**Background**

We supply pipetting channels to builders of laboratory analysers. Before they design one in, their engineers want to try it on the bench with their own liquids. We need a motorised single pipetting channel on a test stand, with its mains supply and PC link. The same channel later goes into instruments, several side by side. We expect 300 sets a year.

**Goals**

- Draw and dispense up to 1,000 µL, each in 1 s or less, within 1 % at full volume.
- Pick up, hold and throw off a tip; thrust at the nose 35 N.
- Vertical travel at least 180 mm, at 300 mm/s or more.
- Find the liquid surface, know whether a tip is on, and notice a blocked tip.
- The unit that handles liquid comes off and goes on by hand, without tools.
- Loss of power must not drop it onto the tubes.
- The stand brings one tip, two 16 x 100 mm tubes and one 30 x 85 mm tube under the channel in turn, repeatably.

**Constraints**

- Tip: conductive, 95 mm long, collar 7.6 mm outside and 6.1 mm inside. Locking groove of 6.7 mm diameter 3.1 mm below the rim; stop shoulder 6.7 mm below the rim.
- Channels stand at 18 mm pitch in the instrument.
- The nose can be set 0.8 mm forward and back, and 0.8° in tilt.
- Channel at most 1.3 kg; whole set at most 10 kg, for one person to carry.
- Stand within 300 x 420 mm and 620 mm high.
- Mains 230 V, 100 W, to IEC 61010-1. The channel runs on the instrument's 48 V and CAN bus; the PC has USB.
- Dry laboratory, 15 to 35 °C.
- Cost of making at most 2,000 euros a set, with at most 15,000 euros of tooling.

# The design

**What the brief fixes**

The 18 mm pitch is the hardest limit: everything in the channel must fit in a slice 17.5 mm wide, which leaves 0.5 mm between neighbours. The nose must also enter a 16 mm tube, whose bore is about 14 mm. The largest load is 35 N along the nose. Seating a tip takes up to about 21 N of it: 13 N for the ejector's spring and an estimated 5 to 8 N for the tip's seal.

**Decisions**

1. **Everything lies one behind another.** A 16 mm motor fills the slice, so nothing can stand beside it. From front to rear come the head with pipette and piston, the vertical rail, the belt, the cable loop and the main board. An upright Z motor would need a right-angle drive to the pulley. Laid front to back on top of the body, it carries the pulley on its own shaft and still ends below the raised head's top.

2. **A toothed belt lifts the head.** A screw of 2 mm lead would hold without power, but must turn at 9,000 rpm for 300 mm/s. A long-lead screw gives up that holding and costs more. The 16-tooth pulley moves 32 mm a turn.
   - Force: 11 mNm x 21 x 0.8 / 5.1 mm = 36 N.
   - Speed: 350 mm/s needs 350 / 32 x 60 x 21 = 13,800 rpm at the motor; its 20 W at 11 mNm mean 17,400 rpm.
   - Each strand is set to 35 N, so the shaft runs in a bearing on both sides of the pulley and the gearhead bears none of the pull.
   - Belt and nose are 46 mm apart. At 35 N the two rail blocks, 48 mm apart, take 35 x 46 / 48 = 34 N each.

3. **A thin piston on the pipette axis.** At 4.6 mm it displaces 16.6 µL/mm; the 67 mm stroke gives 1,113 µL, enough for 1,000 µL and blow-out air. An 8 mm piston would need only 20 mm for 1,000 µL, but each 0.01 mm of error would cost 0.5 µL instead of 0.17, and the nose would grow. A 3 x 1 mm lead screw in preloaded bearings drives it. The geared motor gives 2.2 mNm x 4 x 0.85 / 1.5 = 5 mNm at the screw, or 14 N at 45 % efficiency. Air at 0.3 bar needs 0.5 N; the rest is for seal drag.

4. **The tip is locked, not jammed on.** On a plain cone its height would depend on the pressing force. Here ten 1 mm balls enter the tip's groove and draw its shoulder onto a titanium stop disc, with an O-ring as seal. A small gear motor closes the lock through a 2.4:1 lever with 28 N, about 5 N on each ball. The wedge behind the balls is 100Cr6 at 60 HRC, as small balls press hard.

5. **The nose is a nest of tubes.** The 5.4 mm cylinder lies inside the 6 mm lock sleeve, inside the 8 mm eject sleeve. A tip lifts the eject sleeve 6 mm against its spring, which throws the tip off once the lock opens. The spring still gives 10 N as the seal comes free.

6. **The nose is also the sensor.** Cylinder block, cylinder and stop disc form one electrode with the conductive tip, so the block sits on phenolic laminate. A side port leads to a pressure sensor, which shows a blocked tip. A light barrier sees the ejector's plunger rise when a tip is on.

7. **The head hangs on the carriage.** A stud sits in a keyhole, a pin sets the height, and a sprung hook holds the top. Press the button, tip the head 1.6°, lift it 2.7 mm and pull it forward. Spring contacts part with it, so no cable or hose crosses the joint.

8. **The rack moves by hand.** A driven slide would add a motor, a driver and guarding to a set that must cost 2,000 euros. The slide runs on a miniature rail, and a 5 mm pin drops into one of four holes in the base. The 140 mm slide with 99 mm of travel sweeps 239 mm and stays over the 260 mm base. The tip floats 0.2 mm each way in its bush to meet the nose.

9. **Aluminium for the stand.** The base is 260 x 370 x 15 mm, 3.9 kg in 6061. In steel it would weigh about 11 kg and break the 10 kg limit alone.

**Making 300 sets**

- **Milled 6061:** base, column, frame, mount, chassis, cylinder block and drive block. Castings would need tools and still need milling at every seat. The motor bracket and bearing cheek are 7075.
- **Turned:** pins, bushes, plugs, plungers and the stop disc. Cylinder, lock sleeve and piston are sawn from tube, then ground or honed.
- **Laser-cut, and folded for the box:** side cover and supply box in 304; the rack's floor and top in 6061.
- **Moulded:** only the head's housing, in PC-ABS. Milling it would mean a pocket about 7 mm wide and 34 mm deep with 1.2 mm walls. It opens along one direction, so the tool needs no slides, and the tooling budget goes here.
- **Bought:** motors, rails, belt, idler, lead screw, bearings, seals, sensors, contacts, 48 V supply and mains inlet.

**Cables**

A flat cable rolls between two walls behind the belt and feeds the carriage; the front wall keeps it off the belt. Another leaves the body's rear edge for the stand's socket. Mains passes a fused inlet with a two-pole switch. Tray and lid each have an earth stud, and the vents are in the rear wall, away from the mains end.

**Assembly and service**

1. Dowel and bolt the column to the base and the bar to the column; fit rail, slide and rack.
2. Build the pump: cylinder, piston, seal, lock, ejector. Preload the lead screw's bearings with 4 N while the bond cures.
3. Screw the pump to the chassis; add board and hose.
4. Fit rail, belt drive, carriage, cable loop and main board to the frame; close the cover.
5. Clamp the body to its mount, screw the mount to the bar, hang the head, then add button and housing.
6. Wire and close the box.

The idler's axle goes in from the rear, so the belt drive lifts out while the rail stays in place.

**Check against the brief**

- 1,000 µL: met, 1,097 µL with 0.5 mm kept off each stop. Time: to be tested; the liquid lags behind the piston, which takes 0.7 s at 1,429 µL/s, plus ramps.
- Volume within 1 %: to be tested by weighing.
- Thrust 35 N: to be tested. The 36 N are worked out at the belt, and the rail's drag comes off them; the head's weight helps when it presses down.
- Travel and speed: met, 200 mm and 350 mm/s for 180 and 300. On the stand the full travel is free only over the wide tube with no tip on; a tip seats after 142 mm.
- Tip pick-up, hold and throw-off: to be tested, as seal drag is an estimate and the lock must bear the ejector's 13 N.
- Surface, tip and blockage sensing: provided; to be tested.
- Head off without tools: met; against the dock's 25 N magnet it takes 25 x 58 / 108 = 13 N at the top.
- Loss of power: missed. A relay only shorts the motor, so the head may creep down. The Z motor must get a brake that grips when the power fails and holds head and carriage; it adds length, mass and cost, and draws on the 100 W. Its holding torque has to be worked out from the weight of head and carriage, and one slim enough for the 17.5 mm slice has yet to be found.
- Four stations: met, each pinned; the pin's play lets the slide shift about 0.1 mm each way, half the tip's float.
- Given tip: met; the 6 mm ball cage enters the 6.1 mm bore, and groove and shoulder, 3.1 and 6.7 mm down, match the balls and the stop disc.
- 18 mm pitch: met, 17.5 mm. The flat cable bows aside on the stand, and must lead straight back in an instrument.
- Setting: met, ±0.8 mm and ±0.8° together. The mount's slots give the screws 1.5 mm each way. At 0.8° the tilt and the slots' round ends take about 0.7 mm of it and leave 0.8 mm for the shift; with 1 mm each way only about 0.3 mm would remain. The recesses for screw heads and clamp plate leave room for both. The gap behind the body's foot is 1.8 mm, of which the shift takes 0.8 mm and the tilt, 46 mm below its pivot, 46 x sin 0.8° = 0.64 mm. Higher up the gap is only 1.5 mm; there they take 0.8 + 41.5 x sin 0.8° = 1.38 mm.
- Mass: estimated 1.1 kg and 8.8 kg without the brake; to be weighed with it.
- Stand size: met, 260 x 370 x 555 mm.
- 230 V: met, by a 250 V inlet and a 230 V supply. 100 W: to be tested; the channel draws at most 48 V x 1.8 A = 86 W, and the brake's draw and the supply's own losses come on top. If they pass the 14 W that are left, the main board's current limit must come down. 48 V, CAN and USB: provided for; the interface board's sockets aren't in the model yet.
- IEC 61010-1: to be tested. There is no separate stop button; the mains switch cuts all drives. Nothing guards the nose: 35 N on its 4.6 mm end is 210 N/cm², above the standard's 50, so a risk assessment must settle a guard before release.
- Dry laboratory, 15 to 35 °C: grease must keep rust off the 100Cr6 wedge, and the housing's top screws stand in slots for its expansion; to be tested.
- Cost: not costed. The hand-moved rack and the single mould serve it; the brake will add to it. The set has yet to be priced against 2,000 euros, and the mould against 15,000.

I have yet to put the brake into the model below, and I won't release it until it has one.

design.py (build123d, millimetres) builds the pieces and their assembly, and ends with product, the parts list, where each made piece names the folder of its shop programs. Its other words: bodies: what moves as one, the first standing still; joins: how the copies of a body hold; joints: a tree, each at 0 in the pose drawn; stops: copies that meet at the end of a range; loops: pins that close a linkage; couples: gears, screws, belts and cables; followers: pushed along until they touch; springs: their two ends; cables: drawn only; order: each copy with the way it comes from, and how far; show: about six seconds of the product at work; along: threaded on before the wire is fixed; beside: lies by the product; pushed: stays until it is moved on; bends: pressed aside as the other moves; in_place: wound, tied or threaded where it sits; yearly: how many are made in a year; spec: the ratings, loads, sizes and flows of such a product; turn: leaves its place by turning; drives: what moves each axis; tools: tool points with their payload; unit: two parts of one bought reducer or screw. Part 1 of 4:

FILE: design.py
"""Pipetting channel on its starter-kit stand, with the supply box and the cable."""

import math
from dataclasses import dataclass

from build123d import *


X, Y, Z = Vector(1, 0, 0), Vector(0, 1, 0), Vector(0, 0, 1)
CUT = Mode.SUBTRACT
PITCH = {1.6: 0.35, 2: 0.4, 2.5: 0.45, 3: 0.5, 4: 0.7, 5: 0.8, 6: 1, 8: 1.25}  # ISO 261 coarse
CAP_HEAD = {1.6: 3, 2: 3.8, 2.5: 4.5, 3: 5.5, 4: 7, 5: 8.5, 6: 10, 8: 13}  # ISO 4762
SUNK_HEAD = {1.6: 3, 2: 3.8, 3: 6.72}  # ISO 14581 up to M2, ISO 10642
CLEARANCE = {1.6: 1.8, 2: 2.2, 2.5: 2.7, 3: 3.4, 4: 4.5, 5: 5.5, 6: 6.6}
COUNTERBORE = {2: 4.4, 2.5: 5, 3: 6, 4: 7.5, 5: 9, 6: 10.5}
PRESS = 0.02  # interference of a press fit
BOND = 0.05  # play of a bonded seat
EDGE = 0.5  # chamfer on the stand's blocks


@dataclass(frozen=True)
class Drilled:
    """A hole from its mouth along a direction. kind: drill, flat (flat bottom), ream or tap; floor: tapped after a flat drill."""

    at: tuple
    along: Vector
    d: float
    depth: float
    kind: str = "drill"
    through: bool = False
    cbore: tuple = (0, 0)
    sink: float = 0
    fine: float = 0
    floor: bool = False

    @property
    def pitch(self):
        return self.fine or PITCH[self.d]

    @property
    def core(self):
        """Size of the drill that goes first."""
        return round(self.d - self.pitch, 2) if self.kind == "tap" else round(self.d - 0.2, 1) if self.kind == "ream" else self.d

    @property
    def core_depth(self):
        return self.depth + (0 if self.through else 1.75 * self.pitch if self.kind == "tap" else 0.6 if self.kind == "ream" else 0)

    @property
    def seat(self):
        """Where the head of a screw in this hole bears."""
        return facing(Vector(self.at) + self.along * self.cbore[1], -self.along)


def tapped(at, along, d, depth, through=False, fine=0):
    return Drilled(at, along, d, depth, "tap", through, sink=d + 0.6 if d >= 3 and not fine else 0, fine=fine)


def reamed(at, along, d, depth, through=False, lead_in=0.3):
    return Drilled(at, along, d, depth, "ream", through, sink=d + 2 * lead_in if lead_in else 0)


def press_seat(at, along, d, depth, through=False, lead_in=0.3):
    """Reamed under size for a dowel of diameter d."""
    return Drilled(at, along, d - PRESS, depth, "ream", through, sink=d + 2 * lead_in if lead_in else 0)


def dowel_socket(at, along, d, depth):
    """Reamed to slip over a dowel of diameter d."""
    return Drilled(at, along, d + 0.02, depth, "ream", sink=d + 0.8)


def clear(at, along, d, depth):
    return Drilled(at, along, CLEARANCE[d], depth, through=True)


def counterbored(at, along, d, depth, deep):
    return Drilled(at, along, CLEARANCE[d], depth, through=True, cbore=(COUNTERBORE[d], deep))


def countersunk(at, along, d, depth):
    return Drilled(at, along, CLEARANCE[d], depth, through=True, sink=SUNK_HEAD[d])


def facing(at, way):
    """A place whose z points the given way."""
    return Location(Plane(Vector(at), x_dir=Y if abs(way.X) > 0.9 else X, z_dir=way))


def polar(radius, angle):
    return radius * math.cos(math.radians(angle)), radius * math.sin(math.radians(angle))


def sketch_plane(axis, level):
    """Sketches across X are drawn in (y, z), across Y in (x, z), across Z in (x, y)."""
    return {"X": Plane.YZ.offset(level), "Y": Plane.XZ.offset(-level), "Z": Plane.XY.offset(level)}[axis]


def outline(corners, plane=Plane.XY):
    """A sketch through corners (u, v) or (u, v, radius)."""
    with BuildSketch(plane) as sketch:
        Polygon(*[c[:2] for c in corners], align=None)
        for u, v, radius in (c for c in corners if len(c) == 3):
            fillet(sketch.vertices().sort_by_distance((u, v, 0))[0], radius)
    return sketch.sketch


def rectangle(u0, u1, v0, v1, radius=0):
    return [(u, v, radius) if radius else (u, v) for u, v in ((u0, v0), (u1, v0), (u1, v1), (u0, v1))]


def mirrored(half):
    """The corners of an outline that is symmetric about u = 0."""
    return half + [(-c[0], *c[1:]) for c in reversed(half) if c[0]]


def pad(axis, corners, start, end, mode=Mode.ADD):
    """Extrudes an outline along an axis, from one level to another."""
    extrude(outline(corners, sketch_plane(axis, start)), end - start, dir={"X": X, "Y": Y, "Z": Z}[axis], mode=mode)


def disc(axis, centre, d, start, end, mode=Mode.ADD):
    with BuildSketch(sketch_plane(axis, start)) as sketch, Locations(centre):
        Circle(d / 2)
    extrude(sketch.sketch, end - start, dir={"X": X, "Y": Y, "Z": Z}[axis], mode=mode)


def slot(axis, one, other, width, start, end):
    """Cuts a slot with round ends between two centres."""
    with BuildSketch(sketch_plane(axis, start)) as sketch:
        SlotCenterPoint((Vector(one) + Vector(other)) / 2, other, width)
    extrude(sketch.sketch, end - start, dir={"X": X, "Y": Y, "Z": Z}[axis], mode=CUT)


def turn(profile, mode=Mode.ADD):
    """Revolves a profile of (diameter, z) or (diameter, z, radius) about Z."""
    revolve(outline([(c[0] / 2, *c[1:]) for c in profile], Plane.XZ), Axis.Z, mode=mode)


def hollow(at, along, section):
    """Cuts a round hollow of (diameter, depth) from its mouth along a direction."""
    plane = Plane(facing(at, along) * Plane.XZ.location)
    revolve(outline([(d / 2, z) for d, z in section], plane), Axis(at, along), mode=CUT)


def drill(holes):
    """Cuts holes, each with its counterbore or countersink and the drill's point."""
    for hole in holes:
        wide, deep = hole.cbore
        mouth = [(wide, 0), (wide, deep), (hole.d, deep)] if wide else [(hole.sink, 0), (hole.d, (hole.sink - hole.d) / 2)] if hole.sink else [(hole.d, 0)]
        below = [(hole.core, hole.depth), (hole.core, hole.core_depth)] if hole.core_depth > hole.depth else []
        point = 0 if hole.through or hole.floor or hole.kind == "flat" else 0.3 * hole.core
        hollow(hole.at, hole.along, [(0, 0), *mouth, (hole.d, hole.depth), *below, (0, hole.core_depth + point)])


# Stand. Origin: the middle of the base's front edge, on the bench.
BASE_W, BASE_D, BASE_T = 260, 370, 15
PIPETTE_X, PIPETTE_Y = 2.5, 99
COLUMN_W, COLUMN_D, COLUMN_H, COLUMN_Y = 25, 86, 190, 180
COLUMN_TOP = BASE_T + COLUMN_H
COLUMN_BOLTS, COLUMN_DOWELS = (14, 72), (30, 56)  # behind the column's front
COLUMN_FRONT_X, COLUMN_FRONT_Z = -2, (40, 160)
BAR_W, BAR_L, BAR_T, BAR_Y = 20, 78, 12, 137
BAR_BOLTS = (188, 207)
CHANNEL_BOLTS = [50 + 8.5 * k for k in range(4)]  # M4, behind the pipette axis
BAR_DOWELS, MOUNT_DOWELS = ((-6.5, 84.5), (6.5, 112.5)), ((-5.5, 47.5), (5.5, 79))  # beside and behind the pipette axis
SOCKET_Y, SOCKET_Z, SOCKET_W, SOCKET_H, SOCKET_T, SOCKET_SCREWS = 64, 143, 30, 56, 14, 46  # on the column's left
RAIL_Y, RAIL_L, RAIL_W, RAIL_H = 101.5, 232, 18, 7  # MGW9
RAIL_X = [-105 + 30 * k for k in range(8)]
BLOCK_L, BLOCK_W, BLOCK_TOP, BLOCK_X = 39, 30, 12, (-94.5, 1.5)  # MGW9C
BLOCK_HOLES = [(x, y) for x in (-6, 6) for y in (-10.5, 10.5)]
STOP_X, STOP_Y, RACK_TRAVEL = 123.5, 112, (-3, 96)  # the rack runs past its first and its last station
STATIONS = (0, 23.5, 52.5, 90)  # tip, two slim tubes, wide tube: left of the pipette axis
INDEX_X, INDEX_Y, INDEX_D, INDEX_LIFT = -13, 68, 5, 4.5
SLIDE_X, SLIDE_Y, SLIDE_Z, SLIDE_H = (-118, 22), (47, 132), 24, 20
SLIDE_TOP = SLIDE_Z + SLIDE_H
NOTCH_X, NOTCH_Y, NOTCH_Z = (-33, 17), 62.5, 7
HANDLE_X, HANDLE_Z = -78.5, 10.5
EARTH_SCREW, BALL_STUDS = (8, 53.5), ((-100, 73), (16, 89))
SLIDE_BOND_X, COLUMN_BOND = -60, (20, 25)  # screws of the ground leads, behind the slide and on the column's left
RACK_X, RACK_D, RACK_T, RACK_GAP = (-112, 8.5), 42, 3, 73  # from the pipette axis
BACK_X, BACK_T, BACK_SCREWS = -83.5, 5, (-66, -8)
BACK_Y = (RACK_D - BACK_T) / 2
FLOOR_SCREWS = ((-68, 9), (-13, 9))
SLIM_D, SLIM_L, SLIM_SEAT, WIDE_D, WIDE_L = 16, 100, 12, 30, 85
BUSH_D, BUSH_H, BUSH_SEAT = 12, 14.5, 10
TIP_L, TIP_COLLAR, TIP_SHOULDER = 95, 7.6, 6.7  # 1000 microlitre tip

BASE_RAIL_HOLES = [tapped((x, RAIL_Y, BASE_T), -Z, 3, 7.5) for x in RAIL_X]
BASE_STOP_HOLES = [tapped((side * STOP_X, STOP_Y, BASE_T), -Z, 8, BASE_T, True) for side in (-1, 1)]
BASE_BOLT_HOLES = [counterbored((0, COLUMN_Y + y, 0), Z, 6, BASE_T, 7) for y in COLUMN_BOLTS]
BASE_DOWEL_HOLES = [press_seat((0, COLUMN_Y + y, BASE_T), -Z, 5, 8) for y in COLUMN_DOWELS]
BASE_HOLES = BASE_RAIL_HOLES + BASE_STOP_HOLES + BASE_BOLT_HOLES + BASE_DOWEL_HOLES + [reamed((INDEX_X + s, INDEX_Y, BASE_T), -Z, INDEX_D, 5, lead_in=0.5) for s in STATIONS]


def make_base_plate():
    with BuildPart() as plate:
        pad("Z", rectangle(-BASE_W / 2, BASE_W / 2, 0, BASE_D), 0, BASE_T)
        chamfer(plate.edges().group_by(Axis.Z)[-1] + plate.edges().group_by(Axis.Z)[0], EDGE)
        drill(BASE_HOLES)
    return plate.part


COLUMN_FRONT_HOLES = [tapped((COLUMN_FRONT_X, 0, z), Y, 3, 7) for z in COLUMN_FRONT_Z]
COLUMN_DOWEL_HOLES = [press_seat((PIPETTE_X + x, PIPETTE_Y + v - COLUMN_Y, COLUMN_H), -Z, 3, 6) for x, v in BAR_DOWELS]
COLUMN_BOND_HOLE = tapped((-COLUMN_W / 2, *COLUMN_BOND), X, 4, 8)
COLUMN_HOLES = [
    *COLUMN_FRONT_HOLES,
    COLUMN_BOND_HOLE,
    *COLUMN_DOWEL_HOLES,
    *[tapped((0, y, 0), Z, 6, 14) for y in COLUMN_BOLTS],
    *[Drilled((0, y, 0), Z, 5.03, 7, "ream", sink=6) for y in COLUMN_DOWELS],
    *[tapped((PIPETTE_X, y - COLUMN_Y, COLUMN_H), -Z, 5, 11) for y in BAR_BOLTS],
    *[tapped((-COLUMN_W / 2, SOCKET_Y, SOCKET_Z + side * SOCKET_SCREWS / 2), X, 3, 7) for side in (-1, 1)],
]


def make_column():
    with BuildPart() as column:
        pad("Z", rectangle(-COLUMN_W / 2, COLUMN_W / 2, 0, COLUMN_D), 0, COLUMN_H)
        chamfer(column.edges().group_by(Axis.X)[-1] + column.edges().group_by(Axis.X)[0], EDGE)
        drill(COLUMN_HOLES)
    return column.part


BAR_BOLT_HOLES = [counterbored((0, y - BAR_Y, BAR_T), -Z, 5, BAR_T, 5.5) for y in BAR_BOLTS]
BAR_CHANNEL_HOLES = [counterbored((0, PIPETTE_Y + v - BAR_Y, 0), Z, 4, BAR_T, 4.5) for v in CHANNEL_BOLTS]
BAR_DOWEL_HOLES = [press_seat((x, PIPETTE_Y + v - BAR_Y, BAR_T), -Z, 3, 6) for x, v in MOUNT_DOWELS]
BAR_HOLES = BAR_BOLT_HOLES + BAR_CHANNEL_HOLES + BAR_DOWEL_HOLES + [dowel_socket((x, PIPETTE_Y + v - BAR_Y, 0), Z, 3, 4.5) for x, v in BAR_DOWELS]


def make_channel_bar():
    with BuildPart() as bar:
        pad("Z", rectangle(-BAR_W / 2, BAR_W / 2, 0, BAR_L), 0, BAR_T)
        chamfer(bar.edges().group_by(Axis.Z)[-1] + bar.edges().group_by(Axis.Z)[0], EDGE)
        drill(BAR_HOLES)
    return bar.part


INDEX_ROOM, INDEX_BUSH_L, INDEX_STEM = 16, 3, 4
SLIDE_BLOCK_HOLES = [counterbored((cx + x, RAIL_Y + y, SLIDE_H), -Z, 3, SLIDE_TOP - BASE_T - BLOCK_TOP, 3.5) for cx in BLOCK_X for x, y in BLOCK_HOLES]
SLIDE_BOND_HOLE = tapped((SLIDE_BOND_X, SLIDE_Y[1], SLIDE_H / 2), -Y, 4, 8)
SLIDE_HOLES = [
    *SLIDE_BLOCK_HOLES,
    SLIDE_BOND_HOLE,
    *[tapped((PIPETTE_X + x, PIPETTE_Y + y, SLIDE_H), -Z, 3, 6.5) for x, y in FLOOR_SCREWS],
    *[tapped((x, y, SLIDE_H), -Z, 4, 7.5) for x, y in BALL_STUDS],
    tapped((*EARTH_SCREW, NOTCH_Z), -Z, 4, NOTCH_Z, True),
    tapped((HANDLE_X, SLIDE_Y[0], HANDLE_Z), Y, 5, 11),
    Drilled((PIPETTE_X, PIPETTE_Y, SLIDE_H), -Z, 6, 3, "flat"),  # drip well under the tip
    Drilled((INDEX_X, INDEX_Y, SLIDE_H), -Z, INDEX_STEM + 0.2, SLIDE_H - INDEX_ROOM, through=True),
    Drilled((INDEX_X, INDEX_Y, 0), Z, 7.8, INDEX_ROOM, "flat"),
    reamed((INDEX_X, INDEX_Y, 0), Z, 8, INDEX_BUSH_L + 1),
]


def make_slide():
    with BuildPart() as slide:
        pad("Z", rectangle(*SLIDE_X, *SLIDE_Y, 1), 0, SLIDE_H)
        chamfer(slide.edges().group_by(Axis.Z)[-1], EDGE)
        pad("Z", rectangle(*NOTCH_X, SLIDE_Y[0] - 10, NOTCH_Y, 4.5), NOTCH_Z, SLIDE_H, CUT)
        pad("X", rectangle(RAIL_Y - BLOCK_W / 2 - 0.5, RAIL_Y + BLOCK_W / 2 + 0.5, 0, BASE_T + BLOCK_TOP - SLIDE_Z), *SLIDE_X, CUT)
        drill(SLIDE_HOLES)
    return slide.part


HANDLE_RELIEF, HANDLE_WAIST = (-2, 0), (4, 16)
HANDLE_PROFILE = [
    (0, -9), (3.8, -9), (5, -8.4), (5, HANDLE_RELIEF[0]), (3.8, HANDLE_RELIEF[0]), (3.8, 0), (14, 0),
    (14, HANDLE_WAIST[0]), (9, 6.5), (9, 13), (20, HANDLE_WAIST[1]), (20, 20), (18, 21), (0, 21),
]


def make_handle():
    with BuildPart() as handle:
        turn(HANDLE_PROFILE)
    return handle.part


INDEX_PIN_Z, INDEX_PIN_L, INDEX_COLLAR, INDEX_RELIEF, KNOB_SOCKET = BASE_T - 3.5, 41.5, 15.5, (36.5, 37.8), 2.5
INDEX_PIN_PROFILE = [
    (0, 0), (3.97, 0), (4.97, 0.8), (4.97, INDEX_COLLAR), (7.6, INDEX_COLLAR), (7.6, 17.5), (5, 17.5), (5, 24),
    (INDEX_STEM - 0.03, 24), (INDEX_STEM - 0.03, INDEX_RELIEF[0]), (2.2, INDEX_RELIEF[0]), (2.2, INDEX_RELIEF[1]), (3, INDEX_RELIEF[1]), (3, INDEX_PIN_L - 0.4), (2.2, INDEX_PIN_L), (0, INDEX_PIN_L),
]


def make_index_pin():
    with BuildPart() as pin:
        turn(INDEX_PIN_PROFILE)
    return pin.part


INDEX_BUSH_PROFILE = [(0, 0), (8 - BOND, 0), (8 - BOND, INDEX_BUSH_L - 0.3), (7.4, INDEX_BUSH_L), (0, INDEX_BUSH_L)]
INDEX_BUSH_HOLES = [reamed((0, 0, INDEX_BUSH_L), -Z, INDEX_D, INDEX_BUSH_L, True)]


def make_index_bush():
    with BuildPart() as bush:
        turn(INDEX_BUSH_PROFILE)
        drill(INDEX_BUSH_HOLES)
    return bush.part


KNOB_Z, KNOB_D, KNOB_RIM = INDEX_PIN_Z + INDEX_RELIEF[0] - KNOB_SOCKET, 25, (6.5, 11)
KNOB_PROFILE = [(0, 0), (12, 0), (12, 3), (KNOB_D, KNOB_RIM[0]), (KNOB_D, KNOB_RIM[1]), (KNOB_D - 1, 11.5), (0, 11.5)]
KNOB_HOLES = [Drilled((0, 0, 0), Z, 3, 8.4, "tap", cbore=(INDEX_STEM, KNOB_SOCKET))]  # the stem in its socket bears a side knock


def make_index_knob():
    with BuildPart() as knob:
        turn(KNOB_PROFILE)
        drill(KNOB_HOLES)
    return knob.part


# Rack. Origin: on the pipette axis, at the plate's underside.
FLOOR_SLIDE_HOLES = [countersunk((x, y, RACK_T), -Z, 3, RACK_T) for x, y in FLOOR_SCREWS]
FLOOR_BACK_HOLES = [countersunk((x, BACK_Y - 1, 0), Z, 3, RACK_T) for x in BACK_SCREWS]
TOP_BACK_HOLES = [countersunk((x, BACK_Y - 1, RACK_T), -Z, 3, RACK_T) for x in BACK_SCREWS]
TOP_BUSH_HOLE = reamed((0, 0, RACK_T), -Z, BUSH_SEAT, RACK_T, True)
BACK_HOLES = [tapped((x, BACK_Y - 1, z), way, 3, 6) for x in BACK_SCREWS for z, way in ((0, Z), (RACK_GAP, -Z))]


def make_rack_floor():
    with BuildPart() as floor:
        pad("Z", rectangle(*RACK_X, -RACK_D / 2, RACK_D / 2, 1), 0, RACK_T)
        for station, d in zip(STATIONS, (6, SLIM_SEAT, SLIM_SEAT)):
            disc("Z", (-station, 0), d, 0, RACK_T, CUT)
        drill(FLOOR_SLIDE_HOLES + FLOOR_BACK_HOLES)
    return floor.part


def make_rack_back():
    with BuildPart() as back:
        pad("Z", rectangle(BACK_X, RACK_X[1], BACK_Y - 1 - BACK_T / 2, BACK_Y - 1 + BACK_T / 2), 0, RACK_GAP)
        drill(BACK_HOLES)
    return back.part


def make_rack_top():
    with BuildPart() as top:
        pad("Z", rectangle(*RACK_X, -RACK_D / 2, RACK_D / 2, 1), 0, RACK_T)
        for station, d in zip(STATIONS[1:], (SLIM_D, SLIM_D, WIDE_D)):
            disc("Z", (-station, 0), d + 1, 0, RACK_T, CUT)
        drill(TOP_BACK_HOLES + [TOP_BUSH_HOLE])
    return top.part


TIP_BUSH_PROFILE = [(0, -RACK_T), (9.4, -RACK_T), (BUSH_SEAT - BOND, 0.3 - RACK_T), (BUSH_SEAT - BOND, 0), (BUSH_D, 0), (BUSH_D, BUSH_H - 0.5), (BUSH_D - 1, BUSH_H), (0, BUSH_H)]
TIP_BUSH_HOLES = [Drilled((0, 0, BUSH_H), -Z, 7.3, BUSH_H + RACK_T, through=True), Drilled((0, 0, BUSH_H), -Z, TIP_COLLAR + 0.5, 8, "flat", sink=8.7)]  # the tip floats 0.2 each way to meet the nose


def make_tip_bush():
    with BuildPart() as bush:
        turn(TIP_BUSH_PROFILE)
        drill(TIP_BUSH_HOLES)
    return bush.part


# Body of the channel. Origin: on the pipette axis, level with the side cover's lower edge.
BODY_Z = COLUMN_TOP + BAR_T + 8
HALF = 8.75  # channels stand at 18 pitch
COVER_T, BODY_H = 1, 289
RIM = HALF - COVER_T
WALL, FLOOR, LAP = -5.75, -6.75, -4.25  # levels of the rail seat, the board room and the mount's lap
COVER_FRONT, FRAME_FRONT, BODY_REAR, WAIST_REAR = 25, 29, 141.5, 124
FOOT_REAR, FOOT_H, SHIN_REAR, SHIN_H, WAIST_Z = 45, 8, 55, 17, 92
PORT_Y, PORT_Z, PORT_STEP, PORT_X = 119.5, (147, 207), 157, -2.5  # seat of the connector block
RIBBON_Z, RIBBON_W, RIBBON_T = 188, 19, 0.3
Z_TRAVEL = 200
Z_RAIL_Y, Z_RAIL_Z, Z_RAIL_W, Z_RAIL_H = 32.5, (8.5, 288.5), 7, 4.8  # MGN7
Z_RAIL_SCREWS, NUT_FLOOR = [14 + 15 * k for k in range(19)], 1
Z_BLOCK_L, Z_BLOCK_W, Z_BLOCK_TOP, Z_BLOCK_Z = 22.5, 17, 8, (227, 275)  # MGN7C
Z_BLOCK_HOLES = [(y, z) for y in (-6, 6) for z in (-4, 4)]
MOTOR_Z, MOTOR_Y, MOTOR_D, MOTOR_L, GEARHEAD_L, ENCODER_L = 302, 56, 16, 67, 18, 5
MOTOR_SCREWS = [polar(5, 120 * k) for k in range(3)]
GUARD_T, GUARD_Z, GUARD_R = 4, 290, 8
BELT_Y, BELT_W, BELT_T, BELT_TOOTH, PULLEY_TEETH, BELT_PITCH, PULLEY_D, PULLEY_FLANGE = 43, 6, 0.65, 0.75, 16, 2, 9.7, 12.7  # GT2
BELT_BACK = PULLEY_D / 2 + BELT_T
IDLER_Z, IDLER_WALL, IDLER_PIT, SHIN_WALL = 26, 50.2, 18.7, 53.5
BRACKET_T, BRACKET_SCREWS = 5.5, (272, 284)
BRACKET_Y = MOTOR_Y - BRACKET_T / 2
HOME_Y, HOME_Z, HOME_T = 56.5, 256.5, 2
LOOP_W, LOOP_T, LOOP_X, LOOP_Y = 4.5, 0.3, 3, (50.9, 67.5)  # the rolling flat cable, and the two walls that its legs lie on
RIB_TOP, ANCHOR_X, ANCHOR_W, ANCHOR_Z, ANCHOR_H = 254, -1.5, 5, 152, 16  # the rear wall, and the pad that its fixed end is clamped on
ANCHOR_SCREWS = [(LOOP_Y[1] + ANCHOR_W / 2, ANCHOR_Z + side * 4.5) for side in (-1, 1)]
LOOP_GROOVE = LOOP_W + 0.7, LOOP_T - 0.05  # width and depth where it is clamped
COVER_FRAME_SCREWS = ((36, 4), (120.5, 95.5), (121.5, 152), (137.5, 211), (136.5, 285), (70.5, 264.5))
COVER_GUIDE_SCREWS = ((44.5, 285), (53.5, 264.5), (53.5, 182.5), (53.5, 161.5))
MAIN_Y, MAIN_Z, MAIN_X, MAIN_T = (77, 118), (104, 277), -4.25, 1.6
MAIN_SCREWS = [(y, z) for y in (82, 112) for z in (109, 208, 272)]
PORT_SCREWS = ((131, 153), (131, 202))
MOUNT_SCREWS, PLATE_SCREW, PLATE_PIN = ((61.5, 85.5), (73.5, 7.5)), (51.5, 11), (60, 11)
MOUNT_OFFSET, MOUNT_TILT, MOUNT_REACH, MOUNT_CENTRE = 0.8, 0.8, 1.5, (55, 48)  # the slots' reach serves full shift and full tilt together

BODY_REAR_EDGE = [(FOOT_REAR, 0, 2), (FOOT_REAR, SHIN_H, 3.5), (SHIN_REAR, SHIN_H, 3), (SHIN_REAR, WAIST_Z, 3.5), (WAIST_REAR, WAIST_Z, 3)]
FRAME_PORT_HOLES = [counterbored((-HALF, y, z), X, 2.5, HALF + PORT_X, 2.7) for y, z in PORT_SCREWS]
FRAME_IDLER_HOLE = reamed((0, SHIN_REAR, IDLER_Z), -Y, 3, SHIN_REAR - IDLER_WALL, True)
FRAME_AXLE_HOLE = tapped((RIM, (IDLER_WALL + SHIN_REAR) / 2, IDLER_Z), -X, 2, RIM - 1, True)
FRAME_COVER_HOLES = [Drilled((RIM, y, z), -X, 2, 5, "tap", sink=2.6) for y, z in COVER_FRAME_SCREWS]
FRAME_WALL_HOLES = [
    *[clear((WALL, Z_RAIL_Y, z), -X, 2, NUT_FLOOR) for z in Z_RAIL_SCREWS[:2]],
    *[tapped((WALL, Z_RAIL_Y, z), -X, 2, HALF + WALL, True) for z in Z_RAIL_SCREWS[2:]],
    *[tapped((WALL, BRACKET_Y, z), -X, 2, HALF + WALL, True) for z in BRACKET_SCREWS],
    tapped((WALL, HOME_Y, HOME_Z - 8), -X, 2, HALF + WALL, True),
    *[tapped((ANCHOR_X, y, z), -X, 2, HALF + ANCHOR_X, True) for y, z in ANCHOR_SCREWS],
    *[tapped((MAIN_X, y, z), -X, 2.5, HALF + MAIN_X, True) for y, z in MAIN_SCREWS],
    *[tapped((LAP, y, z), -X, 2.5, HALF + LAP, True) for y, z in (*MOUNT_SCREWS, PLATE_SCREW)],
    Drilled((LAP, *PLATE_PIN), -X, 2 + BOND, HALF + LAP, through=True),
]
FRAME_FRONT_HOLES = [*[Drilled((-7, FRAME_FRONT, z + up), Y, 1.2, 1.5) for z in (58, 88) for up in (0, 5)], Drilled((-1, FRAME_FRONT, FOOT_H / 2), Y, 3, 4)]
FRAME_HOLES = FRAME_PORT_HOLES + FRAME_COVER_HOLES + FRAME_WALL_HOLES + [FRAME_AXLE_HOLE]


def make_frame():
    roof, guard_rear, guard_top = BODY_H - 8, FRAME_FRONT + GUARD_T, MOTOR_Z + GUARD_R
    post_y, post_z = COVER_FRAME_SCREWS[-1]
    with BuildPart() as frame:
        pad("X", [(FRAME_FRONT, 0, 1), *BODY_REAR_EDGE, (WAIST_REAR, PORT_Z[0], 3.5), (BODY_REAR, PORT_Z[0], 1), (BODY_REAR, BODY_H, 3),
                  (guard_rear, BODY_H, 3.5), (guard_rear, guard_top), (FRAME_FRONT, guard_top)], -HALF, RIM)
        fillet(frame.edges().filter_by(Axis.Y).group_by(Axis.Z)[-1], GUARD_R)
        # trough of the rail, the belt and the cable loop
        pad("X", [(20, FOOT_H), (42, FOOT_H, 3.1), (42, IDLER_PIT, 1), (IDLER_WALL, IDLER_PIT, 1.6), (IDLER_WALL, IDLER_Z + 6, 1), (SHIN_WALL, IDLER_Z + 6, 1.6), (SHIN_WALL, WAIST_Z + 3.5, 3),
                  (66, WAIST_Z + 3.5), (66, roof, 3.1), (58, roof), (58, GUARD_Z), (45, GUARD_Z), (45, GUARD_Z + 4), (guard_rear + 4, GUARD_Z + 4), (guard_rear + 4, GUARD_Z), (20, GUARD_Z)], WALL, RIM, CUT)
        # groove for the idler's flanges and the belt's back
        pad("X", [(42, IDLER_PIT, 1.6), (IDLER_WALL, IDLER_PIT, 1.6), (IDLER_WALL, GUARD_Z), (42, GUARD_Z)], FLOOR, WALL, CUT)
        # board room
        pad("X", [(60, WAIST_Z + 3.5, 3.1), (PORT_Y, WAIST_Z + 3.5, 4.5), (PORT_Y, PORT_Z[1] + 8, 2), (BODY_REAR - 3.5, PORT_Z[1] + 8, 4.5), (BODY_REAR - 3.5, roof, 4.5),
                  (post_y + 3, roof, 3.1), (post_y + 3, post_z - 3, 2.9), (post_y - 3, post_z - 3, 2.9), (post_y - 3, roof, 3.1), (60, roof, 3.1)], FLOOR, RIM, CUT)
        for boss in MAIN_SCREWS:
            disc("X", boss, 6, FLOOR, MAIN_X)
        # rear wall of the cable loop, and the pad of its clamp
        pad("X", rectangle(LOOP_Y[1], LOOP_Y[1] + ANCHOR_W, ANCHOR_Z - ANCHOR_H / 2, ANCHOR_Z + ANCHOR_H / 2), FLOOR, ANCHOR_X)
        pad("X", rectangle(LOOP_Y[1], LOOP_Y[1] + ANCHOR_W, ANCHOR_Z - LOOP_GROOVE[0] / 2, ANCHOR_Z + LOOP_GROOVE[0] / 2), ANCHOR_X - LOOP_GROOVE[1], ANCHOR_X, CUT)
        pad("X", rectangle(LOOP_Y[1], LOOP_Y[1] + ANCHOR_W, ANCHOR_Z + ANCHOR_H / 2, RIB_TOP), FLOOR, RIM)
        pad("X", [(PORT_Y - 5, PORT_STEP - 0.2), (WAIST_REAR, PORT_STEP - 0.2, 2), (WAIST_REAR, PORT_Z[0] - 0.2, 1.6), (BODY_REAR + 5, PORT_Z[0] - 0.2), (BODY_REAR + 5, PORT_Z[1]), (PORT_Y - 5, PORT_Z[1])], PORT_X, RIM, CUT)
        pad("X", rectangle(125, 133, roof - 5, BODY_H + 5), -2, RIM, CUT)  # way of the motor's leads
        # tongue that the mount laps over
        pad("X", [(FOOT_REAR - 1, 3.5), (77, 3.5, 2), (77, WAIST_Z + 1), (FOOT_REAR + 8, WAIST_Z + 1), (FOOT_REAR + 8, SHIN_H + 1), (FOOT_REAR - 1, SHIN_H + 1)], -HALF, LAP)
        for z in Z_RAIL_SCREWS[:2]:
            pad("X", rectangle(FRAME_FRONT - 5, Z_RAIL_Y + 4, z - 3.75, z + 3.75, 2.1), -HALF, WALL - NUT_FLOOR, CUT)
        drill(FRAME_HOLES + FRAME_FRONT_HOLES + [FRAME_IDLER_HOLE])
    return frame.part


COVER_HOLES = [countersunk((HALF, y, z), -X, 2, COVER_T) for y, z in COVER_FRAME_SCREWS + COVER_GUIDE_SCREWS]


def make_side_cover():
    with BuildPart() as cover:
        pad("X", [(COVER_FRONT, 0, 1), *BODY_REAR_EDGE, (WAIST_REAR, PORT_STEP - 0.3, 2), (PORT_Y - 0.3, PORT_STEP - 0.3, 2), (PORT_Y - 0.3, PORT_Z[1] + 0.2, 3),
                  (BODY_REAR, PORT_Z[1] + 0.2, 1), (BODY_REAR, BODY_H, 3), (COVER_FRONT, BODY_H, 1)], RIM, HALF)
        drill(COVER_HOLES)
    return cover.part


GUIDE_T, FENCE_T, FENCE_X, FENCE_Z = 2, 1, 0.4, (100, 277)
GUIDE_HOLES = [Drilled((RIM, y, z), -X, 2, GUIDE_T, "tap", True, sink=2.6) for y, z in COVER_GUIDE_SCREWS]


def make_cable_guide():
    front = LOOP_Y[0] - FENCE_T
    with BuildPart() as guide:  # its fence parts the cable loop from the belt
        pad("X", [(front, FENCE_Z[0]), (57, FENCE_Z[0], 2), (57, BODY_H, 1), (42, BODY_H, 1), (42, 281, 1), (front, 281, 3.1)], RIM - GUIDE_T, RIM)
        pad("X", rectangle(front, LOOP_Y[0], *FENCE_Z), FENCE_X, RIM - GUIDE_T)
        drill(GUIDE_HOLES)
    return guide.part


CABLE_CLAMP_T = 2
CABLE_CLAMP_HOLES = [clear((ANCHOR_X + CABLE_CLAMP_T, y, z), -X, 2, CABLE_CLAMP_T) for y, z in ANCHOR_SCREWS]


def make_cable_clamp():
    with BuildPart() as clamp:  # grips the fixed end of the cable loop
        pad("X", rectangle(LOOP_Y[1], LOOP_Y[1] + ANCHOR_W, ANCHOR_Z - ANCHOR_H / 2 + 0.5, ANCHOR_Z + ANCHOR_H / 2 - 0.5, 1), ANCHOR_X, ANCHOR_X + CABLE_CLAMP_T)
        drill(CABLE_CLAMP_HOLES)
    return clamp.part


PORT_HOLES = [tapped((PORT_X, y, z), X, 2.5, 7.3) for y, z in PORT_SCREWS]
PORT_LEDGE_X, PORT_LEDGE_Z = HALF - 1.5, 152.5


def make_connector_block():
    with BuildPart() as block:
        pad("X", [(PORT_Y, PORT_STEP, 2), (WAIST_REAR + 0.3, PORT_STEP, 2.1), (WAIST_REAR + 0.3, PORT_Z[0], 2), (BODY_REAR + 1, PORT_Z[0], 1), (BODY_REAR + 1, PORT_Z[1] - 0.2, 1), (PORT_Y, PORT_Z[1] - 0.2, 3)], PORT_X, HALF)
        pad("Y", rectangle(PORT_X, PORT_X + RIBBON_T - 0.04, RIBBON_Z - RIBBON_W / 2 - 0.3, RIBBON_Z + RIBBON_W / 2 + 0.3), PORT_Y, BODY_REAR + 1, CUT)  # grips the flat cable
        pad("X", rectangle(PORT_Y, BODY_REAR + 1, PORT_Z[0], PORT_LEDGE_Z), PORT_LEDGE_X, HALF, CUT)
        drill(PORT_HOLES)
    return block.part


MOUNT_BOTTOM, MOUNT_TOP, PLATE_X = -8, 89.5, 4.75
SLIT_Y, SLIT_Z, SLIT_W = 79.75, (12, 75.5), 1.5
WINDOW_Y, WINDOW_Z, WINDOW_HOLES = (85, 118), (10, 70), (19.5, 63)
SETTING_HOLES = [Drilled((HALF, y, z), -X, 2, HALF - LAP, through=True) for y, z in ((60.5, 81), (61, 76.5))]  # take the setting pin
MOUNT_HOLES = [
    *[tapped((0, y, MOUNT_BOTTOM), Z, 4, 7.6) for y in CHANNEL_BOLTS],
    *[dowel_socket((x, y, MOUNT_BOTTOM), Z, 3, 4.5) for x, y in MOUNT_DOWELS],
    *[Drilled((0, WAIST_REAR, z), -Y, 8, WAIST_REAR - WINDOW_Y[1] + 2, through=True) for z in WINDOW_HOLES],  # for an instrument's gantry
    *SETTING_HOLES,
]


def make_mount():
    front = SHIN_REAR + 1.5
    with BuildPart() as mount:
        pad("X", [(42.5, MOUNT_BOTTOM), (82, MOUNT_BOTTOM), (88, -5.5), (WAIST_REAR, -5.5, 2), (WAIST_REAR, MOUNT_TOP, 2), (front, MOUNT_TOP, 3),
                  (front, SHIN_H - 1.5, 4), (FOOT_REAR + 1.8, SHIN_H - 1.5, 3), (FOOT_REAR + 1.8, -1.7, 2.1), (42.5, -1.7, 1)], -HALF, HALF)
        pad("X", rectangle(*WINDOW_Y, *WINDOW_Z, 3.1), -HALF, HALF, CUT)
        slot("X", (SLIT_Y, SLIT_Z[0]), (SLIT_Y, SLIT_Z[1]), SLIT_W, -HALF, HALF)  # the slit is as wide as the smallest long cutter
        slot("X", (SLIT_Y, SLIT_Z[1]), (WAIST_REAR + 2, SLIT_Z[1]), SLIT_W, -HALF, HALF)
        pad("X", rectangle(30, SLIT_Y + SLIT_W / 2, 1.8, 100, 3.1), -HALF, LAP, CUT)  # lap for the frame
        pad("X", rectangle(30, 68.4, 1.5, 16.4, 2.1), PLATE_X, HALF, CUT)
        slot("X", PLATE_PIN, (PLATE_PIN[0], 18), 4, PLATE_X, HALF)
        for y, z in (*MOUNT_SCREWS, PLATE_SCREW, PLATE_PIN):
            slot("X", (y - MOUNT_REACH + 0.4, z), (y + MOUNT_REACH - 0.4, z), 3.3, LAP, HALF)
        for y, z in MOUNT_SCREWS:
            slot("X", (y - MOUNT_REACH + 0.3, z), (y + MOUNT_REACH - 0.3, z), 5.4, HALF - 2.7, HALF)
        drill(MOUNT_HOLES)
    return mount.part


PLATE_HOLES = [counterbored((HALF, *PLATE_SCREW), -X, 2.5, HALF - PLATE_X, 2.7), Drilled((HALF, *PLATE_PIN), -X, 2.05, HALF - PLATE_X, through=True)]


def make_clamp_plate():
    with BuildPart() as plate:
        pad("X", rectangle(46.5, 66.5, 2.3, 15.3, 2.5), PLATE_X, HALF)
        drill(PLATE_HOLES)
    return plate.part


# The pulley's shaft runs in a bearing in each cheek of the bracket, so the gearhead bears none of the belt's pull
FRONT_BEARING, REAR_BEARING = (8, 4), (6, 2.5)  # 693 and MR63: outside diameter and width; the shaft is a slip fit in both
CHEEK_Y, CHEEK_T, BRACKET_X, BRIDGE_X, BRIDGE_TOP, JACK_X = FRAME_FRONT + GUARD_T + 0.3, 5, WALL + 3, -6.8, MOTOR_Z + 2, -7.2
CHEEK_KEY, CHEEK_SCREWS = (3, 0.6), [(CHEEK_Y + CHEEK_T / 2, MOTOR_Z + side * 5.5) for side in (-1, 1)]  # the front cheek is keyed and screwed to the bridge
KEY_PLAY = 0.08  # the shaft in its bearings centres the cheek before the screws are drawn tight
BRACKET_MOTOR_HOLES = [countersunk((x, MOTOR_Y - BRACKET_T, MOTOR_Z + z), Y, 1.6, BRACKET_T) for x, z in MOTOR_SCREWS]
BRACKET_CHEEK_HOLES = [countersunk((-HALF, y, z), X, 2, HALF + BRIDGE_X) for y, z in CHEEK_SCREWS]
BRACKET_BORE, CHEEK_BORE = [reamed((0, y, MOTOR_Z), Y, d + 0.03, length, True, 0.15) for y, d, length in ((MOTOR_Y - BRACKET_T, REAR_BEARING[0], BRACKET_T), (CHEEK_Y, FRONT_BEARING[0], CHEEK_T))]
JACK_HOLE = tapped((JACK_X, BRACKET_Y, BRIDGE_TOP), -Z, 2, BRIDGE_TOP - MOTOR_Z + MOTOR_D / 2, True)  # its screw stands on the frame and sets the belt to 35 N a strand
BRACKET_HOLES = [*BRACKET_MOTOR_HOLES, *BRACKET_CHEEK_HOLES, BRACKET_BORE, JACK_HOLE]
CHEEK_HOLES = [CHEEK_BORE, *[tapped((BRIDGE_X, y, z), X, 2, 3.7) for y, z in CHEEK_SCREWS]]


def make_motor_bracket():
    front, lap, low, high = MOTOR_Y - BRACKET_T, CHEEK_Y + CHEEK_T, MOTOR_Z - MOTOR_D / 2, MOTOR_Z + MOTOR_D / 2
    with BuildPart() as bracket:
        disc("Y", (0, MOTOR_Z), MOTOR_D, front, MOTOR_Y)
        pad("Y", rectangle(-HALF, 0, low, high), front, MOTOR_Y)
        pad("Y", rectangle(-HALF, WALL, BRIDGE_TOP, high), front, MOTOR_Y, CUT)
        pad("X", [(CHEEK_Y, low), (MOTOR_Y, low), (MOTOR_Y, BRIDGE_TOP), (lap, BRIDGE_TOP, 1.6), (lap, high), (CHEEK_Y, high)], -HALF, BRIDGE_X)
        slot("X", (CHEEK_Y, MOTOR_Z), (lap, MOTOR_Z), CHEEK_KEY[0] + KEY_PLAY, BRIDGE_X - CHEEK_KEY[1] - 0.1, BRIDGE_X)
        pad("X", rectangle(front, MOTOR_Y, BRACKET_SCREWS[0] - 4, low), WALL, BRACKET_X)
        for z in BRACKET_SCREWS:
            slot("X", (BRACKET_Y, z - 1), (BRACKET_Y, z + 1), 2.2, WALL, BRACKET_X)
        drill(BRACKET_HOLES)
    return bracket.part


def make_bearing_cheek():
    width, height = CHEEK_KEY
    with BuildPart() as cheek:  # with the drive lifted out and this cheek off, belt and pulley slide off forward and bare the motor's screws
        disc("Y", (0, MOTOR_Z), MOTOR_D, CHEEK_Y, CHEEK_Y + CHEEK_T)
        pad("Y", rectangle(-HALF, 0, MOTOR_Z - MOTOR_D / 2, MOTOR_Z + MOTOR_D / 2), CHEEK_Y, CHEEK_Y + CHEEK_T, CUT)
        pad("Y", rectangle(BRIDGE_X, 0, MOTOR_Z - MOTOR_D / 2, MOTOR_Z + MOTOR_D / 2), CHEEK_Y, CHEEK_Y + CHEEK_T)
        pad("Y", rectangle(BRIDGE_X - height, BRIDGE_X, MOTOR_Z - width / 2, MOTOR_Z + width / 2), CHEEK_Y, CHEEK_Y + CHEEK_T)
        drill(CHEEK_HOLES)
    return cheek.part


# The idler's axle goes in from the rear, so the drive lifts out with its belt while the rail stays in place. z = 0 is the belt's front edge
IDLER_HUB, AXLE_D = 0.7, 2.99  # how far the inner rings stand out beyond the belt
AXLE_GROOVE, AXLE_ENDS = (-IDLER_HUB - 0.65, -IDLER_HUB), (-1.8, SHIN_REAR - BELT_Y)  # DIN 6799 2.3
AXLE_PROFILE = [
    (0, AXLE_ENDS[0]), (2.6, AXLE_ENDS[0]), (AXLE_D, AXLE_ENDS[0] + 0.2), (AXLE_D, AXLE_GROOVE[0]), (2.3, AXLE_GROOVE[0]), (2.3, AXLE_GROOVE[1]), (AXLE_D, AXLE_GROOVE[1]),
    (AXLE_D, AXLE_ENDS[1]), (0, AXLE_ENDS[1]),
]


def make_idler_axle():
    with BuildPart() as axle:
        turn(AXLE_PROFILE)
    return axle.part


HEAD_Z = 127  # the head's underside above the body's origin
HEAD_H, DOCK_Y, DOCK_REAR, DOCK_Z = 202, 20, 23.7, 211
CARRIAGE_X, CARRIAGE_REAR, CARRIAGE_TOP = (WALL + Z_BLOCK_TOP, 7.25), 41.5, 287
# The head hangs by a stud in the carriage's keyhole and swings home onto a short pin; the stud holds its foot and the button's hook its top
DOCK_PIN, DOCK_STUD = (-5, 180), (-4.5, 92)  # x, and z on the head
STUD_D, STUD_L, STUD_HEAD, STUD_PLAY, KEYHOLE_LIFT = 3, 2.5, (5, 1.3), 0.1, 2.7
HEEL_Z, HEEL_RELIEF, FOOT_RELIEF, DOCK_TILT = 94, 0.35, 1.7, 1.6  # the head rocks on this edge until the pin is free
CONTACT_X, CONTACT_Z, CONTACT_W, CONTACT_H = -1, 129.5, 5, 9
CATCH_Z, CATCH_HALF, TAIL_W, HOOK_PLAY = 199, 3.4, 3, 0.2
POT_Z, POT_D, POT_L, KEEPER_T = 152, 10, 4.5, 2  # pot magnet that takes the play out of stud and hook
CLAMP_Z, CLAMP_SCREW_Y, CLAMP_REAR = (HOME_Z - 6.5, HOME_Z + 6.5), 37.5, BELT_Y + BELT_W + 0.5
CARRIAGE_T = CARRIAGE_X[1] - CARRIAGE_X[0]
CARRIAGE_BLOCK_HOLES = [counterbored((CARRIAGE_X[1], Z_RAIL_Y + y, cz + z), -X, 2, CARRIAGE_T, 2.2) for cz in Z_BLOCK_Z for y, z in Z_BLOCK_HOLES]
CARRIAGE_CLAMP_HOLES = [counterbored((CARRIAGE_X[1], CLAMP_SCREW_Y, HOME_Z + z), -X, 2, CARRIAGE_T, 2.2) for z in (-4, 4)]
KEEPER_SEAT = Drilled((0, DOCK_Y, HEAD_Z + POT_Z), Y, POT_D + 0.1, BOND + KEEPER_T, "flat")

CARRIAGE_HOLES = CARRIAGE_BLOCK_HOLES + CARRIAGE_CLAMP_HOLES + [KEEPER_SEAT, press_seat((DOCK_PIN[0], DOCK_Y, HEAD_Z + DOCK_PIN[1]), Y, 3, DOCK_REAR - DOCK_Y, True)]
KEYHOLE = [(DOCK_STUD[0], HEAD_Z + DOCK_STUD[1] + z) for z in (-STUD_PLAY, KEYHOLE_LIFT)]
KEYHOLE_D, KEYHOLE_LAND = STUD_HEAD[0] + 0.4, DOCK_Y - HEEL_RELIEF + STUD_L - STUD_PLAY


def contact_window(z, play=BOND):
    return rectangle(CONTACT_X - CONTACT_W / 2 - play, CONTACT_X + CONTACT_W / 2 + play, z - CONTACT_H / 2 - play, z + CONTACT_H / 2 + play, 1.6 + play)


def make_carriage():
    top = HEAD_Z + HEAD_H
    with BuildPart() as carriage:
        pad("Y", rectangle(-HALF, HALF, DOCK_Z, top, 1), DOCK_Y, DOCK_REAR)
        pad("X", rectangle(DOCK_REAR, CARRIAGE_REAR, DOCK_Z, CARRIAGE_TOP), *CARRIAGE_X)
        pad("X", rectangle(CARRIAGE_REAR, CLAMP_REAR, *CLAMP_Z), BELT_BACK, CARRIAGE_X[1])  # backs the belt
        pad("Y", rectangle(-CATCH_HALF, CATCH_HALF, HEAD_Z + CATCH_Z - 0.1, top + 5, 1.6), DOCK_Y, DOCK_REAR, CUT)  # catch of the release button
        pad("Y", contact_window(HEAD_Z + CONTACT_Z), DOCK_Y, DOCK_REAR, CUT)
        disc("Y", KEYHOLE[1], KEYHOLE_D, DOCK_Y, DOCK_REAR, CUT)
        slot("Y", *KEYHOLE, STUD_D + 0.06, DOCK_Y, DOCK_REAR)
        slot("Y", *KEYHOLE, KEYHOLE_D, KEYHOLE_LAND, DOCK_REAR)
        drill(CARRIAGE_HOLES)
    return carriage.part


CLAMP_BACK, CABLE_ARM_T, FINGER_Y = 0, 2.3, (51.9, 53.2)
CABLE_ARM_SCREWS = [(BELT_Y + BELT_W / 2, HOME_Z + side * 2 * BELT_PITCH) for side in (-1, 1)]
CLAMP_HOLES = [
    *[tapped((CARRIAGE_X[0], *hole.at[1:]), -X, 2, CARRIAGE_X[0] - CLAMP_BACK, True) for hole in CARRIAGE_CLAMP_HOLES],
    *[tapped((PULLEY_D / 2, y, z), -X, 1.6, PULLEY_D / 2 - CLAMP_BACK, True) for y, z in CABLE_ARM_SCREWS],
]


def make_belt_clamp():
    with BuildPart() as clamp:
        pad("Z", [(CLAMP_BACK, 34), (CARRIAGE_X[0], 34), (CARRIAGE_X[0], 42), (PULLEY_D / 2, 42), (PULLEY_D / 2, CLAMP_REAR), (CLAMP_BACK, CLAMP_REAR)], *CLAMP_Z)
        for tooth in range(-3, 4):
            z = HOME_Z + tooth * BELT_PITCH
            pad("Y", rectangle(PULLEY_D / 2 - BELT_TOOTH - 0.05, PULLEY_D / 2, z - 0.6, z + 0.6), 42, CLAMP_REAR, CUT)
        drill(CLAMP_HOLES)
    return clamp.part


HOME_MAGNET_HOLE = Drilled((CLAMP_BACK - CABLE_ARM_T, 51.3, HOME_Z), X, 2 + BOND, 1, "flat")
CABLE_ARM_HOLES = [*[countersunk((CLAMP_BACK - CABLE_ARM_T, y, z), X, 1.6, CABLE_ARM_T) for y, z in CABLE_ARM_SCREWS], HOME_MAGNET_HOLE]


def make_cable_arm():
    width, deep = LOOP_GROOVE
    with BuildPart() as arm:  # squeezes the loop's moving end against the belt clamp, and leads it under the fence and up its finger, where it is taped
        pad("X", rectangle(42, FINGER_Y[1], *CLAMP_Z), CLAMP_BACK - CABLE_ARM_T, CLAMP_BACK)
        pad("X", rectangle(*FINGER_Y, *CLAMP_Z), CLAMP_BACK, LOOP_X + LOOP_W / 2)
        pad("X", rectangle(40, FINGER_Y[0], HOME_Z - width / 2, HOME_Z + width / 2, 0.8), CLAMP_BACK - deep, CLAMP_BACK, CUT)
        drill(CABLE_ARM_HOLES)
    return arm.part


def make_main_board():
    with BuildPart() as board:  # x along the body's y, y along its z
        pad("Z", rectangle(0, MAIN_Y[1] - MAIN_Y[0], 0, MAIN_Z[1] - MAIN_Z[0], 2), 0, MAIN_T)
        drill([clear((y - MAIN_Y[0], z - MAIN_Z[0], 0), Z, 2.5, MAIN_T) for y, z in MAIN_SCREWS])
    return board.part


# Head. Origin: on the pipette axis, at the head's underside.
NOSE_Z, HEAD_FRONT, STEP_Y, FACE_Y, SEAT_Y = -83, -22.5, 12, 13.5, 14.5
BLADE, BLADE_DRAFT, SKIN, BROW_Z = 4.6, 0.55, 1.2, 197  # half width at the front
CHASSIS_FOOT_R = 6
BLISTER_R, BLISTER_Z = 6.4, (131.5, 184)
FOOT_LEAN = 3  # the housing's lower edge leans, so that the core shuts on the cavity there
GATE_Z, GATE_W, GATE_LAP, GATE_ROOM = HEAD_H / 2, 3, 3, 0.7  # the housing is gated on the back of its left flange
GRIP_Z, GRIP_W, GRIP_DEEP = (5.5, 37), 6.6, 0.35
HOUSING_SCREWS = [(side * 6.8, z) for z in (12.5, 45, 192.5) for side in (-1, 1)]
SHOULDER_D, HOUSING_GIVE = 2, 0.4  # their shoulders seat on the chassis and spare the flange; the top pair stands in slots
CORE, WEB_X, FRONT_Y = 3.3, -1.6, -4.2  # half width, board face and front of the two blocks
BLOCK_HALF, BLOCK_REAR = 3.45, 19  # the cylinder block round and behind the piston
PISTON_D, PISTON_BORE, PISTON_L, STROKE = 4.6, 3.8, 102.5, 67  # 16.6 microlitres a millimetre: 1,000 and 95 for blow-out and air, with 0.5 kept off each stop
CARRIER_Z, CARRIER_H, CARRIER_PIN_Z, NUT_D, NUT_L = 48, 9, 52.5, 5, 6
CYLINDER_D, CYLINDER_BORE, CYLINDER_Z = 5.4, 4.79, (-70.5, 18)  # ground outside and reamed 3/16 inch, over size
BLOCK_Z, BLOCK_SCREWS, CAP_SCREWS, CAP_T = (1, 44), (8, 40.5), (5.1, 8.7), 1
GLAND_D, GUIDE_BUSH_L, SEAL_ROOM = 6, 3, 1.4  # one finish-milled bore holds the piston's bush and its lip ring
AIR_X, AIR_Z, HOSE_Y, SENSOR_Z = 1.3, 37.5, -11, 53.5  # way to the pressure sensor
DRIVE_Z, DRIVE_HALF, DRIVE_SCREW_X, DRIVE_SCREW_Z = (137.2, 142.7, 143.5), 4.8, 2.8, 140.3
DRIVE_PLAY = (0.02, 0.15)  # a side, in x and z: its pocket centres the drive block across, and its screws set the height
FLANGE_LIFT = 0.2  # the spacer holds the flange of the lead screw's upper bearing off the drive block, so that the pair can be preloaded
MODULE, SCREW_TEETH, MOTOR_TEETH, GEAR_Z, GEAR_T, LEAD = 0.3, 20, 30, 133.4, 3, 1
PISTON_MOTOR_Y = MODULE * (SCREW_TEETH + MOTOR_TEETH) / 2
MOTOR_NUT_T, PISTON_MOTOR_L, PISTON_FLEX_Z = 1.5, 36, 176  # the motor is turned until its flex points forward, and locked by a thin nut
LEVER_Y, LEVER_Z, LEVER_X, LEVER_T, ROD_ARM, NUT_ARM, LOCK_STROKE = -5.2, 12, 1.7, 1, 4, 9.6, 1
ROD_Y, LOCK_MOTOR_Y, LOCK_MOTOR_Z = LEVER_Y - ROD_ARM, -17.3, 22
THRUST_Z, LOCK_SHELF_T = (4.2, 6.3), 4.5  # shelves of the lock screw's bearing and of its motor
SLEEVE_D, SLEEVE_BORE, SLEEVE_Z, ROD_Z, ARM_T, ARM_R = 6, 5.6, (-72, -5), -3.5, 3, 4.2  # the sleeve is honed, and runs on the cylinder with 0.2 of play
EJECT_D, EJECT_NECK, EJECT_Z, EJECT_Y, EJECT_STROKE = 8, 7.2, (-78.5, -14.5), 11.5, 6.5
EJECT_SPRING_Z, BARRIER_Z, BARRIER_Y = (7, 31), 33.3, 14.9
PLUNGER_SEAT, PLUNGER_PITCH, PLUNGER_BUSH_L, EJECT_BUFFER = 5, 0.5, 3.5, (4.3, 3.1, 1.5)  # the ejector lands on a buffer on its screwed-in bush
BALLS, BALL_D, BALL_R, BALL_Z, CAGE_Z, CAGE_H = 10, 1, 2.45, -75.35, -78.2, 3.9
TIP_GROOVE_Z = BALL_Z - 0.25  # the balls bear on the upper flank of the tip's groove and draw it onto the stop disc
PIVOT_Y, PIVOT_Z, BUTTON_SWING, BUTTON_HALF, LEG_Y, LEG_T, BUTTON_SPRING_Z, BUTTON_SPRING_SEAT = 15.7, 197, 10, 3.2, 11.4, 3.4, 188.3, 18.8
SENSOR_BOARD_Y, SENSOR_BOARD_Z, SENSOR_BOARD_T = (-20.8, -4.8), (48.5, 184), 0.8
SENSOR_BOARD_SCREWS = ((-7.3, 51.3), (-7.3, 140))
FLEX_Z, FLEX_GUIDE_H, FLEX_WALL_X, FLEX_FOOT_X, FLEX_SCREW_X = 127.3, 5, (2, 2.9), -7.4, -5.6  # way of the flat cable from the dock to the board

INSULATOR_T, INSULATOR_TOP, SIGHT_D, LEAD_X = 1, 46, 2.5, 3.4  # the cylinder block and the nose are the level-sensing electrode
BED_Y, BED_HALF = BLOCK_REAR + INSULATOR_T, BLOCK_HALF + INSULATOR_T
WASHER_SEAT, WASHER_T, FLAT_WASHER_T, SPRING_WASHER_T = 22.5, 0.8, 0.3, 0.4  # under each of its screws: an insulating, a flat and a conical spring washer
SHOULDER_WASHER = [(2.1, -2.4), (3, -2.4), (3, 0), (6, 0), (6, WASHER_T), (2.1, WASHER_T)]

CHASSIS_BLOCK_HOLES = [Drilled((0, DOCK_REAR, z), -Y, 3.1, DOCK_REAR - BED_Y, through=True, cbore=(6.2, DOCK_REAR - WASHER_SEAT)) for z in BLOCK_SCREWS]
CHASSIS_DRIVE_HOLES = [counterbored((side * DRIVE_SCREW_X, DOCK_Y, DRIVE_SCREW_Z), -Y, 2, DOCK_Y - SEAT_Y, 2.3) for side in (-1, 1)]
CHASSIS_PIVOT_HOLE = Drilled((HALF, PIVOT_Y, PIVOT_Z), -X, 2 + BOND, 2 * HALF, through=True)
CHASSIS_STUD_HOLE = tapped((DOCK_STUD[0], DOCK_Y - HEEL_RELIEF, DOCK_STUD[1]), -Y, 2, DOCK_Y - HEEL_RELIEF - FACE_Y, True)
CHASSIS_HOUSING_HOLES = [tapped((x, FACE_Y, z), Y, 1.6, 3.1) for x, z in HOUSING_SCREWS]
CHASSIS_HOLES = [
    *CHASSIS_BLOCK_HOLES,
    *CHASSIS_DRIVE_HOLES,
    CHASSIS_STUD_HOLE,
    *CHASSIS_HOUSING_HOLES,
    tapped((FLEX_SCREW_X, SEAT_Y, FLEX_Z), Y, 1.6, 3.6),
    Drilled((DOCK_PIN[0], DOCK_Y, DOCK_PIN[1]), -Y, 3.03, DOCK_Y - FACE_Y, "ream", True, sink=4),
    Drilled((0, FACE_Y, BUTTON_SPRING_Z), Y, 4.8, BUTTON_SPRING_SEAT - FACE_Y, "flat"),
    Drilled((0, DOCK_Y, POT_Z), -Y, POT_D + 0.1, POT_L, "flat"),
]
